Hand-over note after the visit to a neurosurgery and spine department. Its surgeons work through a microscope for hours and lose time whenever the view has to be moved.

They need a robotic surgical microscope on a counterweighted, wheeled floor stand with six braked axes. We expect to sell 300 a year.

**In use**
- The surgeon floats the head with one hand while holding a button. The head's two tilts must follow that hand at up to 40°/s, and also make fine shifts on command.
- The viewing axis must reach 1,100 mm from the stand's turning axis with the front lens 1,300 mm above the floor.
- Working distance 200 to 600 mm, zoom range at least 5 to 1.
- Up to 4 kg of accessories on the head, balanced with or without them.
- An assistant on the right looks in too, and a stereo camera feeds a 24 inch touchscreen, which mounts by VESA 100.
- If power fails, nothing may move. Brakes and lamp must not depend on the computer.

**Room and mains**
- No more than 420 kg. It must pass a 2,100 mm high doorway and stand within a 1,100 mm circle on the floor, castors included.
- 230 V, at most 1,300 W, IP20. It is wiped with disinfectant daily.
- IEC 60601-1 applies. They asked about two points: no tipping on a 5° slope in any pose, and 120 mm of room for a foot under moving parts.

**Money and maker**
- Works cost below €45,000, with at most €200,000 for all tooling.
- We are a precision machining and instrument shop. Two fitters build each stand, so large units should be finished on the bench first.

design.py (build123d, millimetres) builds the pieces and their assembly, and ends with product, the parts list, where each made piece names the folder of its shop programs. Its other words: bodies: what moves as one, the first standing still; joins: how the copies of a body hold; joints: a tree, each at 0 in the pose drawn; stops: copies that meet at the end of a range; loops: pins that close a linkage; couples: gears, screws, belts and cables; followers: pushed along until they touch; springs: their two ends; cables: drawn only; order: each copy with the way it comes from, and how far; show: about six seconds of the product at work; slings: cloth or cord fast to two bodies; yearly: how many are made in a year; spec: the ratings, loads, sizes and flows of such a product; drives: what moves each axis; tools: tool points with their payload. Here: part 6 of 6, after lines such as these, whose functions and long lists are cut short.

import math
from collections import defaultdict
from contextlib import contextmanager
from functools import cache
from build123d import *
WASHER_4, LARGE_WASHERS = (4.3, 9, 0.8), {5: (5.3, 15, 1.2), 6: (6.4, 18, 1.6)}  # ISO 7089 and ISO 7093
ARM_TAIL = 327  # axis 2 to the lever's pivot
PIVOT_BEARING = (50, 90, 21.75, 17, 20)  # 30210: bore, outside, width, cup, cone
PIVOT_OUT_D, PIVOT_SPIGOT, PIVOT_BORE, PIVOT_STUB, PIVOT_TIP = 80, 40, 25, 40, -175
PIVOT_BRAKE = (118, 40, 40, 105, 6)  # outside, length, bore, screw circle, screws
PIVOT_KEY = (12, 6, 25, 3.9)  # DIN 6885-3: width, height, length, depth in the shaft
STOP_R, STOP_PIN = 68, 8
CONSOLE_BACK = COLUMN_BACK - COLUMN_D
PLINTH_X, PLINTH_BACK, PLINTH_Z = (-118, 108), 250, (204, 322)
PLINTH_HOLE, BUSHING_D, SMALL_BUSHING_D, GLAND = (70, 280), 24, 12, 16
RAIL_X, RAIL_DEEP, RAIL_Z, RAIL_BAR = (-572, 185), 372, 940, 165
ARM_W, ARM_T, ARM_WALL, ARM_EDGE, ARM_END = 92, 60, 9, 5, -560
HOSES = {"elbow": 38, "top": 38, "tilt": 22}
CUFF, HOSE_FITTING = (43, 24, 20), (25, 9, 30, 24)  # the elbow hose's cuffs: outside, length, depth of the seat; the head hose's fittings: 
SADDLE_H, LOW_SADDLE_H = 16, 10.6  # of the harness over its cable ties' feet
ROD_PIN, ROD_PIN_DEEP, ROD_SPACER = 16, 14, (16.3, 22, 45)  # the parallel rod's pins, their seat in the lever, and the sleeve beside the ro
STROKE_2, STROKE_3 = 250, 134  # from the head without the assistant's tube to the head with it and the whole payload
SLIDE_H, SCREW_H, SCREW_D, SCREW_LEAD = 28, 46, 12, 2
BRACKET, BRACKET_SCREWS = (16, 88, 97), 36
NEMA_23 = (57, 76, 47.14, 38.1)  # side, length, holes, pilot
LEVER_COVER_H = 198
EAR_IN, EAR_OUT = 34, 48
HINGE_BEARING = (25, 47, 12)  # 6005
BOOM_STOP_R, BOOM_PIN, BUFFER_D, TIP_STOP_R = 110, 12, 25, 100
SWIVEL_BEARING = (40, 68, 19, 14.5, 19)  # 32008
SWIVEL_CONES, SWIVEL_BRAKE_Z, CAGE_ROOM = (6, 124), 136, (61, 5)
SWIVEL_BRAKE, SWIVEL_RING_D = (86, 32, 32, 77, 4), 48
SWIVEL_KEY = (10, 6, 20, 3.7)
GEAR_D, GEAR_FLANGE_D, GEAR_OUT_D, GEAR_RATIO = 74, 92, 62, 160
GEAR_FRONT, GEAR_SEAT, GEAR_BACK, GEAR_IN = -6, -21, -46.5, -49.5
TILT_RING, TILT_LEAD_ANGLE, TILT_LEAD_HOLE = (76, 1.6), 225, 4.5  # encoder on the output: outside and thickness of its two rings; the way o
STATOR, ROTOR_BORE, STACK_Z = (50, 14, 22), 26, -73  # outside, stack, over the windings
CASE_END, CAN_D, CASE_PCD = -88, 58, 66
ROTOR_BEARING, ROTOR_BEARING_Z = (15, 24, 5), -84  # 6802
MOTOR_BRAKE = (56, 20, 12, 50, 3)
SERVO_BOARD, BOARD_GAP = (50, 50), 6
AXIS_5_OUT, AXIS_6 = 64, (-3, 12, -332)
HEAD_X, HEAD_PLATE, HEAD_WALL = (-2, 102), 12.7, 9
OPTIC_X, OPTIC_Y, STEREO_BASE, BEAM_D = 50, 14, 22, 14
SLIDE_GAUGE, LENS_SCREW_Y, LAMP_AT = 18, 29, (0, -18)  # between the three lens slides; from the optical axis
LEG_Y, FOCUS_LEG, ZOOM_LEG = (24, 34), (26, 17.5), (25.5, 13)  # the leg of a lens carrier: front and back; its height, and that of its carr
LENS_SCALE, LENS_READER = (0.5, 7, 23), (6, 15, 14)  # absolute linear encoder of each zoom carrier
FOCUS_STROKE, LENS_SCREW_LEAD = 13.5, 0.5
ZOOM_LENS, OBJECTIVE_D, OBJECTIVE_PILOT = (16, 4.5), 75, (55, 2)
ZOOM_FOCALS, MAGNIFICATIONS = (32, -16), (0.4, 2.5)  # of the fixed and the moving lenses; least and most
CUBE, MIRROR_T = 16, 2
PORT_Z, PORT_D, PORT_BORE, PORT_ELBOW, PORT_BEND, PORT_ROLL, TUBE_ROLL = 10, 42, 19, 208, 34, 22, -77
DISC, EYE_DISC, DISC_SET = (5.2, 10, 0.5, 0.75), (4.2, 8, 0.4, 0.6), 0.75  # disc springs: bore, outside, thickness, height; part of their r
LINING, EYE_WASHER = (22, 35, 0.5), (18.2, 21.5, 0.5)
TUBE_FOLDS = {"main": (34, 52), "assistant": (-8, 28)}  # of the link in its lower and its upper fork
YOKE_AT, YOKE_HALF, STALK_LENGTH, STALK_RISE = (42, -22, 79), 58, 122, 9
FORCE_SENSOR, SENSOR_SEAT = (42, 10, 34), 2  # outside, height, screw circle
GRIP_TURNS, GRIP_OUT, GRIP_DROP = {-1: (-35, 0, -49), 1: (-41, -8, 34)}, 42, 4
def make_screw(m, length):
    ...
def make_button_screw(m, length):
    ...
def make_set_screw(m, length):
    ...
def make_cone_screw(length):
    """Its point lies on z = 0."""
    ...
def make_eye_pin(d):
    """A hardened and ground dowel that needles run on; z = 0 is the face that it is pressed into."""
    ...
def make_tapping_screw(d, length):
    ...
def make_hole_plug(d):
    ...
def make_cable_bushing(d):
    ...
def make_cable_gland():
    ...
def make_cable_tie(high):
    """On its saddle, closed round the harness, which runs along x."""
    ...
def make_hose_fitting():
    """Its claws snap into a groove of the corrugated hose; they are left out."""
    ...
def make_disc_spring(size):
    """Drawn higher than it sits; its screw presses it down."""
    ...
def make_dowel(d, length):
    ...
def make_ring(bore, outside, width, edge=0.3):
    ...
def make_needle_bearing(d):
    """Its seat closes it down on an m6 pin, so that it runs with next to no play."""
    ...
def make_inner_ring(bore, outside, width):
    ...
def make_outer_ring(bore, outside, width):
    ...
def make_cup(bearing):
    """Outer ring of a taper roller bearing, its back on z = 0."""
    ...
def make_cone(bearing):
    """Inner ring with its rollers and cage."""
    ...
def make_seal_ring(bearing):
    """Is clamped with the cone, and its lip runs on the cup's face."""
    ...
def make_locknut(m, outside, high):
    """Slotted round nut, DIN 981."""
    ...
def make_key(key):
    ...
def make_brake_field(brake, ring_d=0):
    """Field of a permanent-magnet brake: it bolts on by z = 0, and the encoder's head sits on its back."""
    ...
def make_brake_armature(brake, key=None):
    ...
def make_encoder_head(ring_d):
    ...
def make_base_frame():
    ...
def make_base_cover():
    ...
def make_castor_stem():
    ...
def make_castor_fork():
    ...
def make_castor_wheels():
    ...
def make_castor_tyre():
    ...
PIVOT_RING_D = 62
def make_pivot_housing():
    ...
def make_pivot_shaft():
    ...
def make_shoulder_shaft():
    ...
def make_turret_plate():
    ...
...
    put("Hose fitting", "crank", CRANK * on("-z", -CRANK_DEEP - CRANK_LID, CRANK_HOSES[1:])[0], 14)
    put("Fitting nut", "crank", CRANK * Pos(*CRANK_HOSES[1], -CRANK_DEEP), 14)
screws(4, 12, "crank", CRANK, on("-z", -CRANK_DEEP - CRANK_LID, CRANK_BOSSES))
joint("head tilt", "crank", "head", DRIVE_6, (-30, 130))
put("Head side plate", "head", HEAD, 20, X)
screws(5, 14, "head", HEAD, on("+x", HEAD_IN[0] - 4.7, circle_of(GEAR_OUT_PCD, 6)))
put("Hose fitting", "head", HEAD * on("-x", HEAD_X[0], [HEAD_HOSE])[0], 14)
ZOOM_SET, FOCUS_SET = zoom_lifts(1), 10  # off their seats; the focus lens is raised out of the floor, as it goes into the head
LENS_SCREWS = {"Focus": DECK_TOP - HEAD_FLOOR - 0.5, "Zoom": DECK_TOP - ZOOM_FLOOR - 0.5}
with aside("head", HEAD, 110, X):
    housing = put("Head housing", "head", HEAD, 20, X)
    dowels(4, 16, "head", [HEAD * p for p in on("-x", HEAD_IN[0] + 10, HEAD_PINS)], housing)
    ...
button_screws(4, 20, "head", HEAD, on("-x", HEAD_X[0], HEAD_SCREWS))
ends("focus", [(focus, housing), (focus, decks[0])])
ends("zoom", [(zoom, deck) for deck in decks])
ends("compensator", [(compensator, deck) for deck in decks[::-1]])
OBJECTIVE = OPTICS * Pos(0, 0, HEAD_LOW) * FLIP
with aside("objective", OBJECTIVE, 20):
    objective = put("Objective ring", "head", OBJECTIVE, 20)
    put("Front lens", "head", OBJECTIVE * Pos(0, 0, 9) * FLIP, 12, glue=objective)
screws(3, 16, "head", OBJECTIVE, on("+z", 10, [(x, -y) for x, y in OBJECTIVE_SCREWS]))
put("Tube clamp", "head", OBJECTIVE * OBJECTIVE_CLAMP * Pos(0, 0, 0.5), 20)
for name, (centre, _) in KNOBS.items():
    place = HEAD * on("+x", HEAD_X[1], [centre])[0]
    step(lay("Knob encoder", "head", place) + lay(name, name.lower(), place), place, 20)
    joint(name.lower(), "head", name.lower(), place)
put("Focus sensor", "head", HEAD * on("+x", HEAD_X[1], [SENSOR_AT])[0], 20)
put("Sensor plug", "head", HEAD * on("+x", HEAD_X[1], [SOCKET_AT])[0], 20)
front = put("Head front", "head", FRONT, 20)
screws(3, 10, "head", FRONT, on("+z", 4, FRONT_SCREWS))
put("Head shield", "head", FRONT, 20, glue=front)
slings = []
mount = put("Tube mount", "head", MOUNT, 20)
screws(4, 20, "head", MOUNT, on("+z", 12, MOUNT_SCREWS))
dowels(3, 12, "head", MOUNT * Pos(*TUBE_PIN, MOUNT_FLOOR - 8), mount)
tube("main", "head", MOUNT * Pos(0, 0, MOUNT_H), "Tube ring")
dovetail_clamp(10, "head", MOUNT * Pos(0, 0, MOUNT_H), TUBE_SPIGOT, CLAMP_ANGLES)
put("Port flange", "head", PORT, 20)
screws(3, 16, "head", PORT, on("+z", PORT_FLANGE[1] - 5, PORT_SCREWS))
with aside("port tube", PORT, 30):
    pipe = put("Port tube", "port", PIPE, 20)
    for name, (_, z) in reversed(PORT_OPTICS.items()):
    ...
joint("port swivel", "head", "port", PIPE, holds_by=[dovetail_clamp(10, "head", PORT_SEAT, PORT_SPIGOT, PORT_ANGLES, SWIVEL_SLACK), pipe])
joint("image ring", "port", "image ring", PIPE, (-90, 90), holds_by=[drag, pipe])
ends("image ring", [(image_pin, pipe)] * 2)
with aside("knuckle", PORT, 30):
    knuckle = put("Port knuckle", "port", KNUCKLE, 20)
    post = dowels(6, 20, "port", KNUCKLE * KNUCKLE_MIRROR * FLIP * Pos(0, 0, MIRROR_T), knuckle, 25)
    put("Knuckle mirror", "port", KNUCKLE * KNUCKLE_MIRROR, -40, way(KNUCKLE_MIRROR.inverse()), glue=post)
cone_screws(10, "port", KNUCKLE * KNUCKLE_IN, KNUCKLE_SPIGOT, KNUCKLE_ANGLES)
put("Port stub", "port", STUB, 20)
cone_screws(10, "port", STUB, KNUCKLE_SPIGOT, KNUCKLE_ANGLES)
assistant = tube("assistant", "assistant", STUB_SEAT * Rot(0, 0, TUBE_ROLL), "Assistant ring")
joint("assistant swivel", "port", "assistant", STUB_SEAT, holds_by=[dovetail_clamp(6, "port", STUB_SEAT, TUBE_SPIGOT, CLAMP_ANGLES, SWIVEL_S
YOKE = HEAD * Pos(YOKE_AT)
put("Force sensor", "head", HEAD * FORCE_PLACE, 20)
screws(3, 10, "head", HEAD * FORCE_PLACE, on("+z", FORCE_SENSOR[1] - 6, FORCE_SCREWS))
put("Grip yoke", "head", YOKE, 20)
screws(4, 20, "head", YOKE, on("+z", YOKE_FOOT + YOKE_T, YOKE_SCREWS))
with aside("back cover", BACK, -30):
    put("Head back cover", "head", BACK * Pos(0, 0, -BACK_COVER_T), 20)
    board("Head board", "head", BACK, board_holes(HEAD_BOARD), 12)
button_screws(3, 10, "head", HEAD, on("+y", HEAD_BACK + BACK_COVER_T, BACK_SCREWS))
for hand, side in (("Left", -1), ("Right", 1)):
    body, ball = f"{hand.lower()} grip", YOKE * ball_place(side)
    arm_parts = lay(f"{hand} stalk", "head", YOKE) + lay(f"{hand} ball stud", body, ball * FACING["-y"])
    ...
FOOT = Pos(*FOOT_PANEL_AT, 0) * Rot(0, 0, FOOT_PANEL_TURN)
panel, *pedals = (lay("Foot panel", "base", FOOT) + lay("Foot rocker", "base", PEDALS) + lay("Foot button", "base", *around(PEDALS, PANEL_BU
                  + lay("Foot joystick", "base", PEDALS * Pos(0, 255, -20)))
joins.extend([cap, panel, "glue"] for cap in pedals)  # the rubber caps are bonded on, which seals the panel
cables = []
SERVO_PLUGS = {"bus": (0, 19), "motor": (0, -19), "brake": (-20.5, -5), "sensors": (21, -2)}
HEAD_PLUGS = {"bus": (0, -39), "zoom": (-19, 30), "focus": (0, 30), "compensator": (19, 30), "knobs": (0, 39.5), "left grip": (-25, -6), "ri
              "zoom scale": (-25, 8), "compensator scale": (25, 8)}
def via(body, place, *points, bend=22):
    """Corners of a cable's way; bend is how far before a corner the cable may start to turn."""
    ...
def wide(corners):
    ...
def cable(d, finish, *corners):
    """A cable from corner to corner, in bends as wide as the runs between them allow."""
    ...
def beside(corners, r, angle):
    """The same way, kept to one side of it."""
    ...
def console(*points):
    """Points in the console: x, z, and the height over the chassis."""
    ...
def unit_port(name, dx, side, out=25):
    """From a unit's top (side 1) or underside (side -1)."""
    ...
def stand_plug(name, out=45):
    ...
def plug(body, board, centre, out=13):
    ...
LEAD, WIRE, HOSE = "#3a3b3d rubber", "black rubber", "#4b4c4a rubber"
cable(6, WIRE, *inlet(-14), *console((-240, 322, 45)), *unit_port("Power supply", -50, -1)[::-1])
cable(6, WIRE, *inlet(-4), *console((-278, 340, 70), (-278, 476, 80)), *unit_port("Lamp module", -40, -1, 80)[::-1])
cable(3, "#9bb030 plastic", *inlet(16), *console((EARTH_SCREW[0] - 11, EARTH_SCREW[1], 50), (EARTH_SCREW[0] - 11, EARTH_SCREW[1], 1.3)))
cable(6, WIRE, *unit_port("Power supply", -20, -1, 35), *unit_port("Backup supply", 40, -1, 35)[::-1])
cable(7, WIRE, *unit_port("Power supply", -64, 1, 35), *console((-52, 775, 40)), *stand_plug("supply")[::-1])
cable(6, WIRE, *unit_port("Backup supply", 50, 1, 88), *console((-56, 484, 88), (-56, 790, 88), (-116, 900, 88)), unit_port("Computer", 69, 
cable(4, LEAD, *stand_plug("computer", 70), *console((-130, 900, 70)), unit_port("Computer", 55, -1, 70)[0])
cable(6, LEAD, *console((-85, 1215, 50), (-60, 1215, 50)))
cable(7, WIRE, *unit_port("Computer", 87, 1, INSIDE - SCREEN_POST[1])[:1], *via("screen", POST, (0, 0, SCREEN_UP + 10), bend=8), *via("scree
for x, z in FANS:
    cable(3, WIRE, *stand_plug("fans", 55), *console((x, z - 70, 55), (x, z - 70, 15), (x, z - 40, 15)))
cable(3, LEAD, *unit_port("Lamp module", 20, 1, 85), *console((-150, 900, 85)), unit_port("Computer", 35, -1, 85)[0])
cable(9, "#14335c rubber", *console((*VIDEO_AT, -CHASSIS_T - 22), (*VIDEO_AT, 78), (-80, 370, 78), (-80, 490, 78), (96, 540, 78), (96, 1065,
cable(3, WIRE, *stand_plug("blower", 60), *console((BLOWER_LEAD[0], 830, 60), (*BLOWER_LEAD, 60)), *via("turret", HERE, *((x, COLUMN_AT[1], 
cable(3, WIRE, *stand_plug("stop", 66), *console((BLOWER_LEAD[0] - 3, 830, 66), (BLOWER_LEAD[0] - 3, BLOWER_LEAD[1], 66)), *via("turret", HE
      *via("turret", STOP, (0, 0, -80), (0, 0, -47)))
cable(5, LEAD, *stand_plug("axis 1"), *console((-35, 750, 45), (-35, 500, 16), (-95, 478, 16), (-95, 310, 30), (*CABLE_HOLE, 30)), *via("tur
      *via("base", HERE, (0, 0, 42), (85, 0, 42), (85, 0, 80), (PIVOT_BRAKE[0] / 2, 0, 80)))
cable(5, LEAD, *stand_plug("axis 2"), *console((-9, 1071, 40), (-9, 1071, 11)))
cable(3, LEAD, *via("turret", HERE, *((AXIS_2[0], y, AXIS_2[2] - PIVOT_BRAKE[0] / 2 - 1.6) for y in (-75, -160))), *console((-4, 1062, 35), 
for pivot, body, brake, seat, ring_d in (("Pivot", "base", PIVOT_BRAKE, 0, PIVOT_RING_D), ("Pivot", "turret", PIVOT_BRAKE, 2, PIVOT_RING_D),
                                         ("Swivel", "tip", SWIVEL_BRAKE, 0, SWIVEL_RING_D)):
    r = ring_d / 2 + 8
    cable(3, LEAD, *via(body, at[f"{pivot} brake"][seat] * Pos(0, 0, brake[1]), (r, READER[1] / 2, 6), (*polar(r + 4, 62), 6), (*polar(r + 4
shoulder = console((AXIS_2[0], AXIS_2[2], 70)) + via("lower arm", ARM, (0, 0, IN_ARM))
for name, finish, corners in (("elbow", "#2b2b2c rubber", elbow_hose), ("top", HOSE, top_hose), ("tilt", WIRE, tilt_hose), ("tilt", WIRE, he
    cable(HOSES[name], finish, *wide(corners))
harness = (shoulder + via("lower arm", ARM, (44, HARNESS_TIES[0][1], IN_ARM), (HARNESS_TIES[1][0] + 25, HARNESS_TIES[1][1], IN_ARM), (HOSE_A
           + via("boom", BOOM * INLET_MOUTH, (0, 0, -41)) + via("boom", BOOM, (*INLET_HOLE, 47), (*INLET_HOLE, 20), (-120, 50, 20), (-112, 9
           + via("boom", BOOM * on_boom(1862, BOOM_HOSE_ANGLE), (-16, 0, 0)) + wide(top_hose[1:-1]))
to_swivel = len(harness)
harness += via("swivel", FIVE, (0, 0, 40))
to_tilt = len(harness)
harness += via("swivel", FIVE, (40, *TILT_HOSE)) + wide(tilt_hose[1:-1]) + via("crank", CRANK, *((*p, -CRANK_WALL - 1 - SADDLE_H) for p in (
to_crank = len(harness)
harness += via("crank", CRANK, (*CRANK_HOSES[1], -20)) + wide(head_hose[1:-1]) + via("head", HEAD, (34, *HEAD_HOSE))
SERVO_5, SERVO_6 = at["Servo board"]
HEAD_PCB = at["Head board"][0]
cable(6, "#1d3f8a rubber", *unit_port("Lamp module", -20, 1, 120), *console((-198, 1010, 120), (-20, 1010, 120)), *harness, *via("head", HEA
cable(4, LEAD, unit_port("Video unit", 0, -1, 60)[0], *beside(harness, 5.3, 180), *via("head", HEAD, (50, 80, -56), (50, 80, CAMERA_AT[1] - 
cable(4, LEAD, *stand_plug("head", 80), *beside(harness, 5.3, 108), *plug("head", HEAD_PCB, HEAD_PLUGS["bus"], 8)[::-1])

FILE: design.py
cable(4, LEAD, *stand_plug("head tilt", 70), *beside(harness, 5.3, 36)[:to_crank], *via("crank", CRANK, (-134, AXIS_6[2], -20), (-134, AXIS_6[2], 8)), *plug("crank", SERVO_6, SERVO_PLUGS["bus"])[::-1])
cable(4, LEAD, *stand_plug("side tilt", 60), *beside(harness, 5.3, 324)[:to_tilt], *via("swivel", FIVE, (0, -72, 38)), *plug("swivel", SERVO_5, SERVO_PLUGS["bus"])[::-1])
cable(4, LEAD, *stand_plug("axis 4"), *beside(harness, 5.3, 252)[:to_swivel], *via("tip", FOUR, (0, 5, 191), (0, 34, 191), (0, 34, SWIVEL_BRAKE_Z + SWIVEL_BRAKE[1])))
# ---- Down the lower arm, to the weights and to axis 3
STEPPER_END = bracket_at(STROKE_3) + BRACKET[0] + NEMA_23[1]
tail = shoulder + via("lower arm", ARM, (-100, -20, 0), (STOP_R - ARM_TAIL - 10, -20, 4), (-ARM_TAIL, 0, 4)) + via("lever", LEVER, (0, 0, 16 - LEVER_COVER_H))
cable(4, LEAD, *stand_plug("axis 3"), *beside(tail, 9.5, 60), *via("lever", LEVER, (-78, 0, 16 - LEVER_COVER_H), (-78, 0, -128), (-PIVOT_BRAKE[0] / 2, 0, -128)))
cable(4, LEAD, *stand_plug("lever weight"), *beside(tail, 9.5, 120), *via("lever", LEVER_SLIDE, (STEPPER_END + 24, 0, LEVER_COVER_H - 16), (STEPPER_END + 24, 0, SCREW_H), (STEPPER_END, 0, SCREW_H)))
cable(4, LEAD, *stand_plug("arm weight"), *beside(shoulder, 9.5, 90), *via("lower arm", ARM, (-100, 20, 3), (-ARM_TAIL, 20, 3), (ARM_END + 40, 0, 0), (ARM_END - 40, 0, 0), (ARM_END - 40, 0, ARM_HALF + SCREW_H - NEMA_23[0] / 2)))
for body, frame, stroke in (("lever", LEVER_SLIDE, STROKE_3), ("lower arm", ARM_SLIDE, STROKE_2)):
    back, z, past = bracket_at(stroke) + 17, SWITCH_AT[1], BRACKET[1] / 2 + 8
    cable(3, WIRE, *via(body, frame, (back, 0, z), (back + 30, 0, z), (back + 40, 0, SCREW_H - NEMA_23[0] / 2)))
    cable(3, WIRE, *via(body, frame, (-back, 0, z), (-back - 7, 0, z), (-back - 7, past, 2), (back + 30, past, 2), (back + 30, NEMA_23[0] / 2, SCREW_H)))
# ---- In the tilt drives and the head
for body, servo in (("swivel", SERVO_5), ("crank", SERVO_6)):
    drop = MOTOR_BRAKE[1] + BOARD_GAP
    cable(3, WIRE, *plug(body, servo, SERVO_PLUGS["motor"], 9), *via(body, servo, (0, -31, 18), (0, -31, CASE_END - STACK_Z + 3 - drop), (0, -24, CASE_END - STACK_Z + 3 - drop)))
    cable(3, WIRE, *plug(body, servo, SERVO_PLUGS["sensors"], 9), *via(body, servo, (31, -6, 18), (12, -31, 18), (4, -31.5, -20), (2, -30.5, CASE_END - STACK_Z + 3 - drop)))
    cable(3, WIRE, *plug(body, servo, SERVO_PLUGS["brake"], 9), *via(body, servo, (-30, 0, 18), (-30, 0, -16), (-27, 0, -16)))
    lead, flange = (TILT_LEAD[0], -TILT_LEAD[1]), CASE_END - GEAR_FRONT - drop
    cable(2, WIRE, *plug(body, servo, SERVO_PLUGS["sensors"], 13), *via(body, servo, (-28, 12, 22), (-28, 14, -16), (*lead, -40), (*lead, flange)))


def head_lead(name, *points):
    return plug("head", HEAD_PCB, HEAD_PLUGS[name], 10) + via("head", HEAD, *points)


for name, x in SLIDES.items():
    cable(3, WIRE, *head_lead(name, *((OPTIC_X + x + 5.5, back, DECK_TOP + 4) for back in (92, OPTIC_Y + LENS_SCREW_Y + 5))))
    if x:
        face, past = (OPTIC_X + math.copysign(READER_X + LENS_READER[0] / 2 + out, x) for out in (0, 3))
        cable(2, WIRE, *head_lead(f"{name} scale", (past, 80, ZOOM_MIDDLE), (past, OPTIC_Y + LEG_Y[1], ZOOM_MIDDLE), (face, OPTIC_Y + LEG_Y[1], ZOOM_MIDDLE)))
for centre, _ in KNOBS.values():
    cable(3, WIRE, *head_lead("knobs", (70, 94, 22), (82, 70, 30), (82, centre[0] + 8, 30), (82, *centre), (HEAD_IN[1] + 1, *centre)))
cable(3, WIRE, *head_lead("sensor", (82, 92, SOCKET_AT[1]), (82, *SOCKET_AT), (HEAD_IN[1] + 1, *SOCKET_AT)))
cable(4, WIRE, *via("head", HEAD, (HEAD_X[1] + 24, *SOCKET_AT), (HEAD_X[1] + 52, SOCKET_AT[0], -30), (HEAD_X[1] + 48, SENSOR_AT[0], -56), (HEAD_X[1] + 14, SENSOR_AT[0], -56), (HEAD_X[1] + 14, SENSOR_AT[0], SENSOR_AT[1] + 10)))
to_yoke = lambda dx, dy: ((18, 94, 10), (18, 70, 36), (18, YOKE_AT[1] + dy, 36), (YOKE_AT[0] + dx, YOKE_AT[1] + dy, 36))
cable(3, WIRE, *head_lead("force", *to_yoke(0, 2.8), (YOKE_AT[0], YOKE_AT[1] + 2.8, HEAD_TOP - SENSOR_SEAT)))
for side, body, grip in zip((-1, 1), ("left grip", "right grip"), at["Left grip shell"]):
    cable(3, WIRE, *head_lead(body, *to_yoke(1.7 * side, -1)), *via("head", YOKE, (1.7 * side, 0, YOKE_FOOT + 5), bend=3), *via("head", YOKE * stalk_root(side), (0, 0, -10)))
    window = GRIP_OUT - STUD_WINDOW
    for key in GRIP_KEYS:
        past_pin = [(7, GRIP_PIN_Y, -13), (0, BARREL_END - 4, -8)] * (key.position.Z > 0) + [(0, BARREL_END - 3, 12)] * (key.position.Z > 15)
        for pole in (-0.5, 0.5):  # the key's own wire, and the common one
            cable(1, WIRE, *via(body, grip * Pos(pole, 0, 0), (0, window, GRIP_DROP), (0, window - 1, -8), *past_pin), *via(body, grip * key, (3 * pole, 0, -8), (3 * pole, 0, -5)))
# ---- Behind the console: the mains lead and the video lead hang on the hooks; the foot panel's lead leaves by the plinth
for x, finish, d, loop_low, start, floor in (
        (HOOKS[0], WIRE, 8, 520, (INLET_AT[0] - 13.5, CONSOLE_BACK, INLET_AT[1]), ((-420, -130, 4), (-560, 60, 4), (-620, 360, 4))),
        (HOOKS[1], "#14335c rubber", 9, 640, (VIDEO_AT[0], CONSOLE_BACK + 22, VIDEO_AT[1]), ((-500, -200, 5), (-470, -420, 5), (-330, -400, 5)))):
    hook = Pos(spot(RAIL, x, -RAIL_BAR, 0)) * Pos(0, -36, -64)
    cable(d, finish, *wide(via("turret", Pos(start), (0, 0, 0), (0, 70, 0)) + via("turret", HERE, (-345, -70, loop_low - 160)) + via("turret", hook, (30, 10, -150), (28, 0, 4), (-28, 0, 4), (-10, 10, -170))
                           + via("base", HERE, (-400, -150, loop_low - 250), *floor)))
cable(5, WIRE, unit_port("Computer", 80, -1, 60)[0], *console((-105, 900, 60), (-60, 770, 60), (-60, 470, 60), (CABLE_HOLE[0] + 6, CABLE_HOLE[1], 60)),
      *via("turret", HERE, (CABLE_HOLE[0] + 6, 120, CABLE_HOLE[1]), *((PLINTH_HOLE[0], y, PLINTH_HOLE[1]) for y in (180, PLINTH_BACK + 40))), *via("base", HERE, (105, PLINTH_BACK + 80, 215), (130, 420, 205), (330, 500, 3), (620, 230, 3), (1000, 130, 3), (1560, 230, 3), bend=200),
      *via("base", FOOT, (0, PANEL[1] / 2 + 60, 20), (0, PANEL[1] / 2, 20)))
cable(3, WIRE, *stand_plug("foot", 52), *console((60, 750, 52), (-100, 770, 52), (-100, 900, 52)), unit_port("Computer", 85, -1, 52)[0])  # the foot lead's enable pair, which branches off in its plug

if __name__ == "__main__":
    assembly = Compound(children=[
        *[place * make_base_frame() for place in at["Base frame"]],  # Base frame
        *[place * make_castor_stem() for place in at["Castor stem"]],  # Castor stem
        *[place * make_castor_fork() for place in at["Castor fork"]],  # Castor fork
        *[place * make_castor_wheels() for place in at["Castor wheels"]],  # Castor wheels
        *[place * make_castor_tyre() for place in at["Castor tyre"]],  # Castor tyre
        *[place * make_base_cover() for place in at["Base cover"]],  # Base cover
        *[place * make_pivot_housing() for place in at["Pivot housing"]],  # Pivot housing
        *[place * make_cup(PIVOT_BEARING) for place in at["Pivot cup"]],  # Pivot cup
        *[place * make_cone(PIVOT_BEARING) for place in at["Pivot cone"]],  # Pivot cone
        *[place * make_seal_ring(PIVOT_BEARING) for place in at["Pivot seal"]],  # Pivot seal
        *[place * make_pivot_shaft() for place in at["Pivot shaft"]],  # Pivot shaft
        *[place * make_locknut(50, 70, 11) for place in at["Pivot locknut"]],  # Pivot locknut
        *[place * make_key(PIVOT_KEY) for place in at["Pivot key"]],  # Pivot key
        *[place * make_brake_field(PIVOT_BRAKE, PIVOT_RING_D) for place in at["Pivot brake"]],  # Pivot brake
        *[place * make_brake_armature(PIVOT_BRAKE, PIVOT_KEY) for place in at["Pivot armature"]],  # Pivot armature
        *[place * make_ring(PIVOT_STUB + 0.1, PIVOT_RING_D, 9) for place in at["Pivot encoder ring"]],  # Pivot encoder ring
        *[place * make_encoder_head(PIVOT_RING_D) for place in at["Pivot encoder reader"]],  # Pivot encoder reader
        *[place * make_turret_plate() for place in at["Turret plate"]],  # Turret plate
        *[place * make_column() for place in at["Column"]],  # Column
        *[place * make_shoulder_shaft() for place in at["Shoulder shaft"]],  # Shoulder shaft
        *[place * make_chassis() for place in at["Chassis"]],  # Chassis
        *[place * make_cable_bushing(BUSHING_D) for place in at["Cable bushing"]],  # Cable bushing
        *[place * make_cable_bushing(SMALL_BUSHING_D) for place in at["Small cable bushing"]],  # Small cable bushing
        *[place * make_cable_gland() for place in at["Cable gland"]],  # Cable gland
        *[place * make_locknut(GLAND, 23, 4) for place in at["Gland nut"]],  # Gland nut
        *[place * make_unit("Power supply") for place in at["Power supply"]],  # Power supply
        *[place * make_unit("Backup supply") for place in at["Backup supply"]],  # Backup supply

        *[place * make_unit("Lamp module") for place in at["Lamp module"]],  # Lamp module
        *[place * make_unit("Computer") for place in at["Computer"]],  # Computer
        *[place * make_unit("Video unit") for place in at["Video unit"]],  # Video unit
        *[place * make_lamp_door() for place in at["Lamp door"]],  # Lamp door
        *[place * make_battery_door() for place in at["Battery door"]],  # Battery door
        *[place * make_fan() for place in at["Fan"]],  # Fan
        *[place * make_ring(3.2, 6, BOARD_GAP, 0) for place in at["Board spacer"]],  # Board spacer
        *[place * make_stand_board() for place in at["Stand board"]],  # Stand board
        *[place * make_mains_inlet() for place in at["Mains inlet"]],  # Mains inlet
        *[place * make_earth_pin() for place in at["Earth pin"]],  # Earth pin
        *[place * make_ring(6.4, 11, 0.7, 0) for place in at["Earth lock washer"]],  # Earth lock washer
        *[place * make_nut(6, 10, 5.2) for place in at["Earth nut"]],  # Earth nut
        *[place * make_ring(4.3, 8, 0.5, 0) for place in at["Terminal lock washer"]],  # Terminal lock washer
        *[place * make_earth_terminal() for place in at["Earth terminal"]],  # Earth terminal
        *[place * make_console_shell() for place in at["Console shell"]],  # Console shell
        *[place * make_push_rail() for place in at["Push rail"]],  # Push rail
        *[place * make_rail_flange() for place in at["Rail flange"]],  # Rail flange
        *[place * make_long_cross_bar() for place in at["Long cross bar"]],  # Long cross bar
        *[place * make_short_cross_bar() for place in at["Short cross bar"]],  # Short cross bar
        *[place * make_cable_hook() for place in at["Cable hook"]],  # Cable hook
        *[place * make_console_hood() for place in at["Console hood"]],  # Console hood
        *[place * make_stop_bracket() for place in at["Stop bracket"]],  # Stop bracket
        *[place * make_ring(*WASHER_4, 0) for place in at["Washer M4"]],  # Washer M4
        *[place * make_stop_body() for place in at["Stop body"]],  # Stop body
        *[place * make_stop_head() for place in at["Stop head"]],  # Stop head
        *[place * make_locknut(STOP_D, 29, 6) for place in at["Stop nut"]],  # Stop nut
        *[place * make_stop_contacts() for place in at["Stop contacts"]],  # Stop contacts
        *[place * make_blower_bracket() for place in at["Blower bracket"]],  # Blower bracket
        *[place * make_drape_blower() for place in at["Drape blower"]],  # Drape blower
        *[place * make_blower_spout() for place in at["Blower spout"]],  # Blower spout
        *[place * make_screen_foot() for place in at["Screen foot"]],  # Screen foot
        *[place * make_screen_swivel() for place in at["Screen swivel"]],  # Screen swivel
        *[place * make_touchscreen() for place in at["Touchscreen"]],  # Touchscreen
        *[place * make_screen_glass() for place in at["Screen glass"]],  # Screen glass
        *[place * make_plinth_cover() for place in at["Plinth cover"]],  # Plinth cover
        *[place * make_level_anchor() for place in at["Level anchor"]],  # Level anchor
        *[place * make_lower_arm() for place in at["Lower arm"]],  # Lower arm
        *[place * make_cable_tie(SADDLE_H) for place in at["Cable tie"]],  # Cable tie
        *[place * make_rod_guard() for place in at["Rod guard"]],  # Rod guard
        *[place * make_tie_bush() for place in at["Tie bush"]],  # Tie bush
        *[place * make_arm_plug() for place in at["Arm plug"]],  # Arm plug
        *[place * make_lever() for place in at["Lever"]],  # Lever
        *[place * make_slide_rail(STROKE_3) for place in at["Slide rail"]],  # Slide rail
        *[place * make_slide_carriage() for place in at["Slide carriage"]],  # Slide carriage
        *[place * make_sliding_weight() for place in at["Sliding weight"]],  # Sliding weight
        *[place * make_slide_bracket() for place in at["Slide bracket"]],  # Slide bracket
        *[place * make_end_switch() for place in at["End switch"]],  # End switch
        *[place * make_outer_ring(*SCREW_BEARING) for place in at["Screw outer ring"]],  # Screw outer ring
        *[place * make_inner_ring(*SCREW_BEARING) for place in at["Screw inner ring"]],  # Screw inner ring
        *[place * make_weight_stepper() for place in at["Weight stepper"]],  # Weight stepper
        *[place * make_weight_screw(STROKE_3) for place in at["Weight screw"]],  # Weight screw
        *[place * make_ring(SCREW_D + 0.1, *NUT) for place in at["Weight nut"]],  # Weight nut
        *[place * make_weight_plate() for place in at["Weight plate"]],  # Weight plate
        *[place * make_slide_rail(STROKE_2) for place in at["Long slide rail"]],  # Long slide rail
        *[place * make_weight_screw(STROKE_2) for place in at["Long weight screw"]],  # Long weight screw
        *[place * make_weight_cover() for place in at["Weight cover"]],  # Weight cover
        *[place * make_hole_plug(14) for place in at["Hole plug 14"]],  # Hole plug 14
        *[place * make_cover_post() for place in at["Cover post"]],  # Cover post
        *[place * make_lever_cover() for place in at["Lever cover"]],  # Lever cover
        *[place * make_crank_spacer() for place in at["Crank spacer"]],  # Crank spacer
        *[place * make_bell_crank() for place in at["Bell crank"]],  # Bell crank
        *[place * make_ring(CRANK_NEEDLE[0] + 0.03, *CRANK_NEEDLE[1:]) for place in at["Needle bearing 30"]],  # Needle bearing 30
        *[place * make_ring(HINGE_BEARING[0], CRANK_NEEDLE[0], CRANK_RACE) for place in at["Crank race"]],  # Crank race
        *[place * make_elbow_sleeve() for place in at["Elbow sleeve"]],  # Elbow sleeve
        *[place * make_lower_level_rod() for place in at["Lower level rod"]],  # Lower level rod
        *[place * make_needle_bearing(10) for place in at["Needle bearing 10"]],  # Needle bearing 10
        *[place * make_eye_pin(10) for place in at["Eye pin 10"]],  # Eye pin 10
        *[place * make_ring(*LARGE_WASHERS[6], 0) for place in at["Large washer 6"]],  # Large washer 6
        *[place * make_boom() for place in at["Boom"]],  # Boom
        *[place * make_cable_tie(LOW_SADDLE_H) for place in at["Low cable tie"]],  # Low cable tie
        *[place * make_needle_bearing(12) for place in at["Needle bearing 12"]],  # Needle bearing 12
        *[place * make_elbow_spacer() for place in at["Elbow spacer"]],  # Elbow spacer
        *[place * make_outer_ring(*HINGE_BEARING) for place in at["Hinge outer ring"]],  # Hinge outer ring
        *[place * make_inner_ring(*HINGE_BEARING) for place in at["Hinge inner ring"]],  # Hinge inner ring
        *[place * make_elbow_pin() for place in at["Elbow pin"]],  # Elbow pin
        *[place * make_locknut(*HINGE_NUT) for place in at["Hinge locknut"]],  # Hinge locknut
        *[place * make_ring(BOOM_PIN - 0.1, BUFFER_D, 2 * EAR_IN - 0.04) for place in at["Boom buffer"]],  # Boom buffer
        *[place * make_upper_level_rod() for place in at["Upper level rod"]],  # Upper level rod
        *[place * make_parallel_rod() for place in at["Parallel rod"]],  # Parallel rod
        *[place * make_needle_bearing(ROD_PIN) for place in at["Needle bearing 16"]],  # Needle bearing 16
        *[place * make_rod_clevis() for place in at["Rod clevis"]],  # Rod clevis
        *[place * make_ring(*ROD_SPACER) for place in at["Rod spacer"]],  # Rod spacer
        *[place * make_ring(*LARGE_WASHERS[5], 0) for place in at["Large washer 5"]],  # Large washer 5
        *[place * make_eye_pin(12) for place in at["Eye pin 12"]],  # Eye pin 12
        *[place * make_tie_post() for place in at["Tie post"]],  # Tie post
        *[place * make_tie_link() for place in at["Tie link"]],  # Tie link
        *[place * make_tie_cap() for place in at["Tie cap"]],  # Tie cap
        *[place * make_tip_lever() for place in at["Tip lever"]],  # Tip lever
        *[place * make_swivel_housing() for place in at["Swivel housing"]],  # Swivel housing
        *[place * make_cup(SWIVEL_BEARING) for place in at["Swivel cup"]],  # Swivel cup
        *[place * make_cone(SWIVEL_BEARING) for place in at["Swivel cone"]],  # Swivel cone
        *[place * make_seal_ring(SWIVEL_BEARING) for place in at["Swivel seal"]],  # Swivel seal
        *[place * make_drag_ring() for place in at["Drag ring"]],  # Drag ring
        *[place * make_swivel_shaft() for place in at["Swivel shaft"]],  # Swivel shaft
        *[place * make_locknut(40, 58, 9) for place in at["Swivel locknut"]],  # Swivel locknut
        *[place * make_key(SWIVEL_KEY) for place in at["Swivel key"]],  # Swivel key
        *[place * make_brake_field(SWIVEL_BRAKE, SWIVEL_RING_D) for place in at["Swivel brake"]],  # Swivel brake
        *[place * make_brake_armature(SWIVEL_BRAKE, SWIVEL_KEY) for place in at["Swivel armature"]],  # Swivel armature
        *[place * make_ring(SWIVEL_BRAKE[2] + 0.1, SWIVEL_RING_D, 9) for place in at["Swivel encoder ring"]],  # Swivel encoder ring
        *[place * make_encoder_head(SWIVEL_RING_D) for place in at["Swivel encoder reader"]],  # Swivel encoder reader
        *[place * make_swivel_cap() for place in at["Swivel cap"]],  # Swivel cap
        *[place * make_tip_bracket() for place in at["Tip bracket"]],  # Tip bracket
        *[place * make_tip_shaft() for place in at["Tip shaft"]],  # Tip shaft
        *[place * make_tip_cover() for place in at["Tip cover"]],  # Tip cover
        *[place * make_elbow_cap() for place in at["Elbow cap"]],  # Elbow cap
        *[place * make_tip_cap() for place in at["Tip cap"]],  # Tip cap
        *[place * make_boom_end_cap() for place in at["Boom end cap"]],  # Boom end cap
        *[place * make_boom_hatch() for place in at["Boom hatch"]],  # Boom hatch
        *[place * make_hole_plug(ACCESS_D) for place in at["Hole plug 20"]],  # Hole plug 20
        *[place * make_hose_inlet() for place in at["Hose inlet"]],  # Hose inlet
        *[place * make_hose_outlet() for place in at["Hose outlet"]],  # Hose outlet
        *[place * make_ring(HOSES["elbow"] + 0.2, *CUFF[:2]) for place in at["Hose cuff"]],  # Hose cuff
        *[place * make_swivel_collar() for place in at["Swivel collar"]],  # Swivel collar
        *[place * make_gear_plate() for place in at["Gear plate"]],  # Gear plate
        *[place * make_gear_housing() for place in at["Gear housing"]],  # Gear housing
        *[place * make_gear_output() for place in at["Gear output"]],  # Gear output
        *[place * make_wave_generator() for place in at["Wave generator"]],  # Wave generator
        *[place * make_rotor_shaft() for place in at["Rotor shaft"]],  # Rotor shaft
        *[place * make_ring(ROTOR_BORE, 33.8, STATOR[1]) for place in at["Rotor"]],  # Rotor
        *[place * make_motor_case() for place in at["Motor case"]],  # Motor case
        *[place * make_outer_ring(*ROTOR_BEARING) for place in at["Rotor outer ring"]],  # Rotor outer ring
        *[place * make_inner_ring(*ROTOR_BEARING) for place in at["Rotor inner ring"]],  # Rotor inner ring
        *[place * make_stator() for place in at["Stator"]],  # Stator
        *[place * make_brake_field(MOTOR_BRAKE) for place in at["Motor brake"]],  # Motor brake
        *[place * make_brake_armature(MOTOR_BRAKE) for place in at["Motor armature"]],  # Motor armature
        *[place * make_dowel(6, 3) for place in at["Encoder magnet"]],  # Encoder magnet
        *[place * make_servo_board() for place in at["Servo board"]],  # Servo board
        *[place * make_tilt_encoder_reader() for place in at["Tilt encoder reader"]],  # Tilt encoder reader
        *[place * make_ring(GEAR_OUT_D + 0.06, *TILT_RING, 0) for place in at["Tilt encoder ring"]],  # Tilt encoder ring
        *[place * make_tilt_cover() for place in at["Tilt cover"]],  # Tilt cover
        *[place * make_tilt_cover_back() for place in at["Tilt cover back"]],  # Tilt cover back
        *[place * make_cranked_arm() for place in at["Cranked arm"]],  # Cranked arm
        *[place * make_crank_ear() for place in at["Crank ear"]],  # Crank ear
        *[place * make_gear_drum() for place in at["Gear drum"]],  # Gear drum
        *[place * make_motor_cover() for place in at["Motor cover"]],  # Motor cover
        *[place * make_threaded_insert() for place in at["Threaded insert"]],  # Threaded insert
        *[place * make_crank_cover() for place in at["Crank cover"]],  # Crank cover
        *[place * make_hose_fitting() for place in at["Hose fitting"]],  # Hose fitting
        *[place * make_locknut(HOSE_FITTING[0], 33, 5) for place in at["Fitting nut"]],  # Fitting nut
        *[place * make_head_side_plate() for place in at["Head side plate"]],  # Head side plate
        *[place * make_head_housing() for place in at["Head housing"]],  # Head housing
        *[place * make_optics_spine() for place in at["Optics spine"]],  # Optics spine
        *[place * make_lens_rail() for place in at["Lens rail"]],  # Lens rail
        *[place * make_lower_deck() for place in at["Lower deck"]],  # Lower deck
        *[place * make_optics_deck() for place in at["Optics deck"]],  # Optics deck
        *[place * make_lens(*ZOOM_LENS) for place in at["Zoom lens"]],  # Zoom lens
        *[place * make_illuminator() for place in at["Illuminator"]],  # Illuminator
        *[place * make_focus_carrier() for place in at["Focus carrier"]],  # Focus carrier

        *[place * make_focus_lens() for place in at["Focus lens"]],  # Focus lens
        *[place * make_lens_carriage() for place in at["Lens carriage"]],  # Lens carriage
        *[place * make_block(*LENS_SCALE) for place in at["Lens scale"]],  # Lens scale
        *[place * make_lens_reader() for place in at["Lens reader"]],  # Lens reader
        *[place * make_lens_spring() for place in at["Lens spring"]],  # Lens spring
        *[place * make_zoom_carrier() for place in at["Zoom carrier"]],  # Zoom carrier
        *[place * make_lens(*ZOOM_LENS, hollow=True) for place in at["Variator lens"]],  # Variator lens
        *[place * make_lens_stepper() for place in at["Lens stepper"]],  # Lens stepper
        *[place * make_lens_screw(LENS_SCREWS["Focus"]) for place in at["Focus screw"]],  # Focus screw
        *[place * make_ring(3.06, *LENS_NUT) for place in at["Lens nut"]],  # Lens nut
        *[place * make_lens_screw(LENS_SCREWS["Zoom"]) for place in at["Zoom screw"]],  # Zoom screw
        *[place * make_mirror_bracket() for place in at["Mirror bracket"]],  # Mirror bracket
        *[place * make_block(CUBE, CUBE, CUBE) for place in at["Splitter cube"]],  # Splitter cube
        *[place * make_mirror(HEAD_MIRROR) for place in at["Head mirror"]],  # Head mirror
        *[place * make_stereo_camera() for place in at["Stereo camera"]],  # Stereo camera
        *[place * make_objective_ring() for place in at["Objective ring"]],  # Objective ring
        *[place * make_front_lens() for place in at["Front lens"]],  # Front lens
        *[place * make_knob(12, 14, 4, CLAMP_STUD, point=1.5) for place in at["Tube clamp"]],  # Tube clamp
        *[place * make_knob_encoder() for place in at["Knob encoder"]],  # Knob encoder
        *[place * make_knob(KNOBS["Zoom knob"][1], 17, 0, 0, 4.06) for place in at["Zoom knob"]],  # Zoom knob
        *[place * make_knob(KNOBS["Light knob"][1], 17, 0, 0, 4.06) for place in at["Light knob"]],  # Light knob
        *[place * make_knob(KNOBS["Focus knob"][1], 17, 0, 0, 4.06) for place in at["Focus knob"]],  # Focus knob
        *[place * make_focus_sensor() for place in at["Focus sensor"]],  # Focus sensor
        *[place * make_sensor_plug() for place in at["Sensor plug"]],  # Sensor plug
        *[place * make_head_front() for place in at["Head front"]],  # Head front
        *[place * make_head_shield() for place in at["Head shield"]],  # Head shield
        *[place * make_tube_mount() for place in at["Tube mount"]],  # Tube mount
        *[place * make_tube_link() for place in at["Tube link"]],  # Tube link
        *[place * make_ring(*LINING, 0) for place in at["Friction lining"]],  # Friction lining
        *[place * make_tube_fork() for place in at["Tube fork"]],  # Tube fork
        *[place * make_mirror(FORK_MIRROR) for place in at["Fork mirror"]],  # Fork mirror
        *[place * make_disc_spring(DISC) for place in at["Disc spring"]],  # Disc spring
        *[place * make_button_screw(5, 12) for place in at["Hinge screw"]],  # Hinge screw
        *[place * make_mirror_carrier() for place in at["Mirror carrier"]],  # Mirror carrier
        *[place * make_mirror(HINGE_MIRROR) for place in at["Hinge mirror"]],  # Hinge mirror
        *[place * make_fork_cheek() for place in at["Fork cheek"]],  # Fork cheek
        *[place * make_hinge_bellows(TUBE_FOLDS["main"][0]) for place in at["Main lower bellows"]],  # Main lower bellows
        *[place * make_mirror_spring(TUBE_FOLDS["main"][0]) for place in at["Main lower mirror spring"]],  # Main lower mirror spring
        *[place * make_lens(EYE_BORE - 0.1, 4) for place in at["Tube lens"]],  # Tube lens
        *[place * make_tube_ring() for place in at["Tube ring"]],  # Tube ring
        *[place * make_hinge_bellows(TUBE_FOLDS["main"][1]) for place in at["Main upper bellows"]],  # Main upper bellows
        *[place * make_mirror_spring(TUBE_FOLDS["main"][1]) for place in at["Main upper mirror spring"]],  # Main upper mirror spring
        *[place * make_ring(*EYE_WASHER, 0) for place in at["Ocular washer"]],  # Ocular washer
        *[place * make_left_prism_housing() for place in at["Left prism housing"]],  # Left prism housing
        *[place * make_left_eye_prism() for place in at["Left eye prism"]],  # Left eye prism
        *[place * make_left_eyepiece_holder() for place in at["Left eyepiece holder"]],  # Left eyepiece holder
        *[place * make_disc_spring((*EYE_DISC[:3], EYE_DISC_H)) for place in at["Small disc spring"]],  # Small disc spring
        *[place * make_right_prism_housing() for place in at["Right prism housing"]],  # Right prism housing
        *[place * make_right_eye_prism() for place in at["Right eye prism"]],  # Right eye prism
        *[place * make_right_eyepiece_holder() for place in at["Right eyepiece holder"]],  # Right eyepiece holder
        *[place * make_eye_bridge() for place in at["Eye bridge"]],  # Eye bridge
        *[place * make_eyepiece() for place in at["Eyepiece"]],  # Eyepiece
        *[place * make_knob(20, 17, 4, EYE_KNOB - 15) for place in at["Eyepiece knob"]],  # Eyepiece knob
        *[place * make_port_flange() for place in at["Port flange"]],  # Port flange
        *[place * make_port_ring() for place in at["Port ring"]],  # Port ring
        *[place * make_prism_sleeve() for place in at["Prism sleeve"]],  # Prism sleeve
        *[place * make_o_ring(*SLEEVE_RING[:2]) for place in at["Sleeve O-ring"]],  # Sleeve O-ring
        *[place * make_port_tube() for place in at["Port tube"]],  # Port tube
        *[place * make_lens(PORT_BORE - 0.1, 5) for place in at["Relay lens"]],  # Relay lens
        *[place * make_dowel(PORT_BORE - 0.1, 20) for place in at["Erecting prism"]],  # Erecting prism
        *[place * make_port_knuckle() for place in at["Port knuckle"]],  # Port knuckle
        *[place * make_knuckle_mirror() for place in at["Knuckle mirror"]],  # Knuckle mirror
        *[place * make_port_stub() for place in at["Port stub"]],  # Port stub
        *[place * make_hinge_bellows(TUBE_FOLDS["assistant"][0]) for place in at["Assistant lower bellows"]],  # Assistant lower bellows
        *[place * make_mirror_spring(TUBE_FOLDS["assistant"][0]) for place in at["Assistant lower mirror spring"]],  # Assistant lower mirror spring
        *[place * make_assistant_ring() for place in at["Assistant ring"]],  # Assistant ring
        *[place * make_pupil_prism() for place in at["Pupil prism"]],  # Pupil prism
        *[place * make_hinge_bellows(TUBE_FOLDS["assistant"][1]) for place in at["Assistant upper bellows"]],  # Assistant upper bellows
        *[place * make_mirror_spring(TUBE_FOLDS["assistant"][1]) for place in at["Assistant upper mirror spring"]],  # Assistant upper mirror spring
        *[place * make_force_sensor() for place in at["Force sensor"]],  # Force sensor
        *[place * make_grip_yoke() for place in at["Grip yoke"]],  # Grip yoke
        *[place * make_head_back_cover() for place in at["Head back cover"]],  # Head back cover
        *[place * make_head_board() for place in at["Head board"]],  # Head board
        *[place * make_grip_stalk(-1) for place in at["Left stalk"]],  # Left stalk
        *[place * make_ball_stud() for place in at["Left ball stud"]],  # Left ball stud
        *[place * make_left_grip_shell() for place in at["Left grip shell"]],  # Left grip shell
        *[place * make_right_grip_shell() for place in at["Right grip shell"]],  # Right grip shell
        *[place * make_grip_key() for place in at["Grip key"]],  # Grip key
        *[place * make_grip_stalk(1) for place in at["Right stalk"]],  # Right stalk
        *[place * make_ball_stud() for place in at["Right ball stud"]],  # Right ball stud
        *[place * make_foot_panel() for place in at["Foot panel"]],  # Foot panel
        *[place * make_foot_rocker() for place in at["Foot rocker"]],  # Foot rocker
        *[place * make_foot_button() for place in at["Foot button"]],  # Foot button
        *[place * make_foot_joystick() for place in at["Foot joystick"]],  # Foot joystick
        *[place * make_button_screw(3, 6) for place in at["Button screw M3x6"]],  # Button screw M3x6
        *[place * make_button_screw(3, 10) for place in at["Button screw M3x10"]],  # Button screw M3x10
        *[place * make_button_screw(4, 6) for place in at["Button screw M4x6"]],  # Button screw M4x6
        *[place * make_button_screw(4, 8) for place in at["Button screw M4x8"]],  # Button screw M4x8
        *[place * make_button_screw(4, 10) for place in at["Button screw M4x10"]],  # Button screw M4x10
        *[place * make_button_screw(4, 20) for place in at["Button screw M4x20"]],  # Button screw M4x20
        *[place * make_button_screw(5, 12) for place in at["Button screw M5x12"]],  # Button screw M5x12
        *[place * make_button_screw(6, 10) for place in at["Button screw M6x10"]],  # Button screw M6x10
        *[place * make_cone_screw(6) for place in at["Cone screw M4x6"]],  # Cone screw M4x6
        *[place * make_cone_screw(10) for place in at["Cone screw M4x10"]],  # Cone screw M4x10
        *[place * make_dowel(3, 12) for place in at["Dowel 3x12"]],  # Dowel 3x12
        *[place * make_dowel(4, 6) for place in at["Dowel 4x6"]],  # Dowel 4x6
        *[place * make_dowel(4, 12) for place in at["Dowel 4x12"]],  # Dowel 4x12
        *[place * make_dowel(4, 16) for place in at["Dowel 4x16"]],  # Dowel 4x16
        *[place * make_dowel(4, 40) for place in at["Dowel 4x40"]],  # Dowel 4x40
        *[place * make_dowel(6, 20) for place in at["Dowel 6x20"]],  # Dowel 6x20
        *[place * make_dowel(6, 30) for place in at["Dowel 6x30"]],  # Dowel 6x30
        *[place * make_dowel(6, 60) for place in at["Dowel 6x60"]],  # Dowel 6x60
        *[place * make_dowel(8, 40) for place in at["Dowel 8x40"]],  # Dowel 8x40
        *[place * make_dowel(8, 70) for place in at["Dowel 8x70"]],  # Dowel 8x70
        *[place * make_dowel(8, 90) for place in at["Dowel 8x90"]],  # Dowel 8x90
        *[place * make_dowel(10, 36) for place in at["Dowel 10x36"]],  # Dowel 10x36
        *[place * make_dowel(10, 40) for place in at["Dowel 10x40"]],  # Dowel 10x40
        *[place * make_dowel(12, 80) for place in at["Dowel 12x80"]],  # Dowel 12x80
        *[place * make_dowel(16, 45) for place in at["Dowel 16x45"]],  # Dowel 16x45
        *[place * make_dowel(16, 100) for place in at["Dowel 16x100"]],  # Dowel 16x100
        *[place * make_screw(2, 6) for place in at["Screw M2x6"]],  # Screw M2x6
        *[place * make_screw(2, 8) for place in at["Screw M2x8"]],  # Screw M2x8
        *[place * make_screw(2, 12) for place in at["Screw M2x12"]],  # Screw M2x12
        *[place * make_screw(3, 8) for place in at["Screw M3x8"]],  # Screw M3x8
        *[place * make_screw(3, 10) for place in at["Screw M3x10"]],  # Screw M3x10
        *[place * make_screw(3, 12) for place in at["Screw M3x12"]],  # Screw M3x12
        *[place * make_screw(3, 16) for place in at["Screw M3x16"]],  # Screw M3x16
        *[place * make_screw(3, 18) for place in at["Screw M3x18"]],  # Screw M3x18
        *[place * make_screw(3, 20) for place in at["Screw M3x20"]],  # Screw M3x20
        *[place * make_screw(3, 32) for place in at["Screw M3x32"]],  # Screw M3x32
        *[place * make_screw(4, 6) for place in at["Screw M4x6"]],  # Screw M4x6
        *[place * make_screw(4, 8) for place in at["Screw M4x8"]],  # Screw M4x8
        *[place * make_screw(4, 12) for place in at["Screw M4x12"]],  # Screw M4x12
        *[place * make_screw(4, 14) for place in at["Screw M4x14"]],  # Screw M4x14
        *[place * make_screw(4, 16) for place in at["Screw M4x16"]],  # Screw M4x16
        *[place * make_screw(4, 20) for place in at["Screw M4x20"]],  # Screw M4x20
        *[place * make_screw(4, 30) for place in at["Screw M4x30"]],  # Screw M4x30
        *[place * make_screw(4, 40) for place in at["Screw M4x40"]],  # Screw M4x40
        *[place * make_screw(4, 45) for place in at["Screw M4x45"]],  # Screw M4x45
        *[place * make_screw(5, 14) for place in at["Screw M5x14"]],  # Screw M5x14
        *[place * make_screw(5, 16) for place in at["Screw M5x16"]],  # Screw M5x16
        *[place * make_screw(5, 20) for place in at["Screw M5x20"]],  # Screw M5x20
        *[place * make_screw(5, 40) for place in at["Screw M5x40"]],  # Screw M5x40
        *[place * make_screw(6, 14) for place in at["Screw M6x14"]],  # Screw M6x14
        *[place * make_screw(6, 18) for place in at["Screw M6x18"]],  # Screw M6x18
        *[place * make_screw(6, 20) for place in at["Screw M6x20"]],  # Screw M6x20
        *[place * make_screw(6, 25) for place in at["Screw M6x25"]],  # Screw M6x25
        *[place * make_screw(6, 50) for place in at["Screw M6x50"]],  # Screw M6x50
        *[place * make_screw(6, 90) for place in at["Screw M6x90"]],  # Screw M6x90
        *[place * make_screw(8, 18) for place in at["Screw M8x18"]],  # Screw M8x18
        *[place * make_screw(8, 20) for place in at["Screw M8x20"]],  # Screw M8x20
        *[place * make_screw(8, 25) for place in at["Screw M8x25"]],  # Screw M8x25
        *[place * make_screw(8, 40) for place in at["Screw M8x40"]],  # Screw M8x40
        *[place * make_screw(8, 110) for place in at["Screw M8x110"]],  # Screw M8x110
        *[place * make_screw(10, 35) for place in at["Screw M10x35"]],  # Screw M10x35
        *[place * make_set_screw(4, 6) for place in at["Set screw M4x6"]],  # Set screw M4x6
        *[place * make_set_screw(4, 10) for place in at["Set screw M4x10"]],  # Set screw M4x10
        *[place * make_set_screw(6, 8) for place in at["Set screw M6x8"]],  # Set screw M6x8
        *[place * make_tapping_screw(3.9, 16) for place in at["Tapping screw 3.9x16"]],  # Tapping screw 3.9x16
    ])


def zoomed(magnification):
    return {name: round(lift - drawn, 2) for name, lift, drawn in zip(("zoom", "compensator"), zoom_lifts(magnification), ZOOM_SET)}

product = {
    "name": "Robotic surgical microscope on a counterweighted floor stand",
    "yearly": 300,
    "pieces": pieces,
    "bodies": dict(bodies),
    "joins": joins,
    "joints": joints,
    "stops": stops,
    "loops": loops,
    "couples": couples,
    "followers": followers,
    "slings": slings,
    "springs": springs,
    "drives": drives,
    "tools": [{"on": objective, "at": spot(OBJECTIVE, 0, 0, 16), "payload_kg": 4}],
    "cables": cables,
    "order": order,
    "show": [
        {"move": {"shoulder": 22, "boom lift": -56, "stand swivel": -25, "lever weight": -60, "arm weight": 150}, "seconds": 1.6},
        {"move": {"swivel": 60, "side tilt": 28, "head tilt": 55, "main lower fold": 30, "main left ocular": 14, "main right ocular": 14, "port swivel": -55, "image ring": 30}, "seconds": 1.4},
        {"move": {"side tilt": -25, "head tilt": -20, "port swivel": 20, "image ring": -10, "focus": FOCUS_STROKE - FOCUS_SET, **zoomed(MAGNIFICATIONS[1])}, "seconds": 1.2},
        {"move": {"focus": -FOCUS_SET, "swivel": -30, **zoomed(MAGNIFICATIONS[0])}, "seconds": 0.8},
        {"move": {name: 0 for name in ("shoulder", "boom lift", "stand swivel", "lever weight", "arm weight", "swivel", "side tilt", "head tilt", "main lower fold", "main left ocular", "main right ocular",
                                       "port swivel", "image ring", "focus", "zoom", "compensator")}, "seconds": 1.6},
    ],
    "spec": {"grams": 370500,
             "volts": 230, "watts": 1300, "ip": 20, "mates": [["Screen swivel-1", "VESA 100"]]},
}
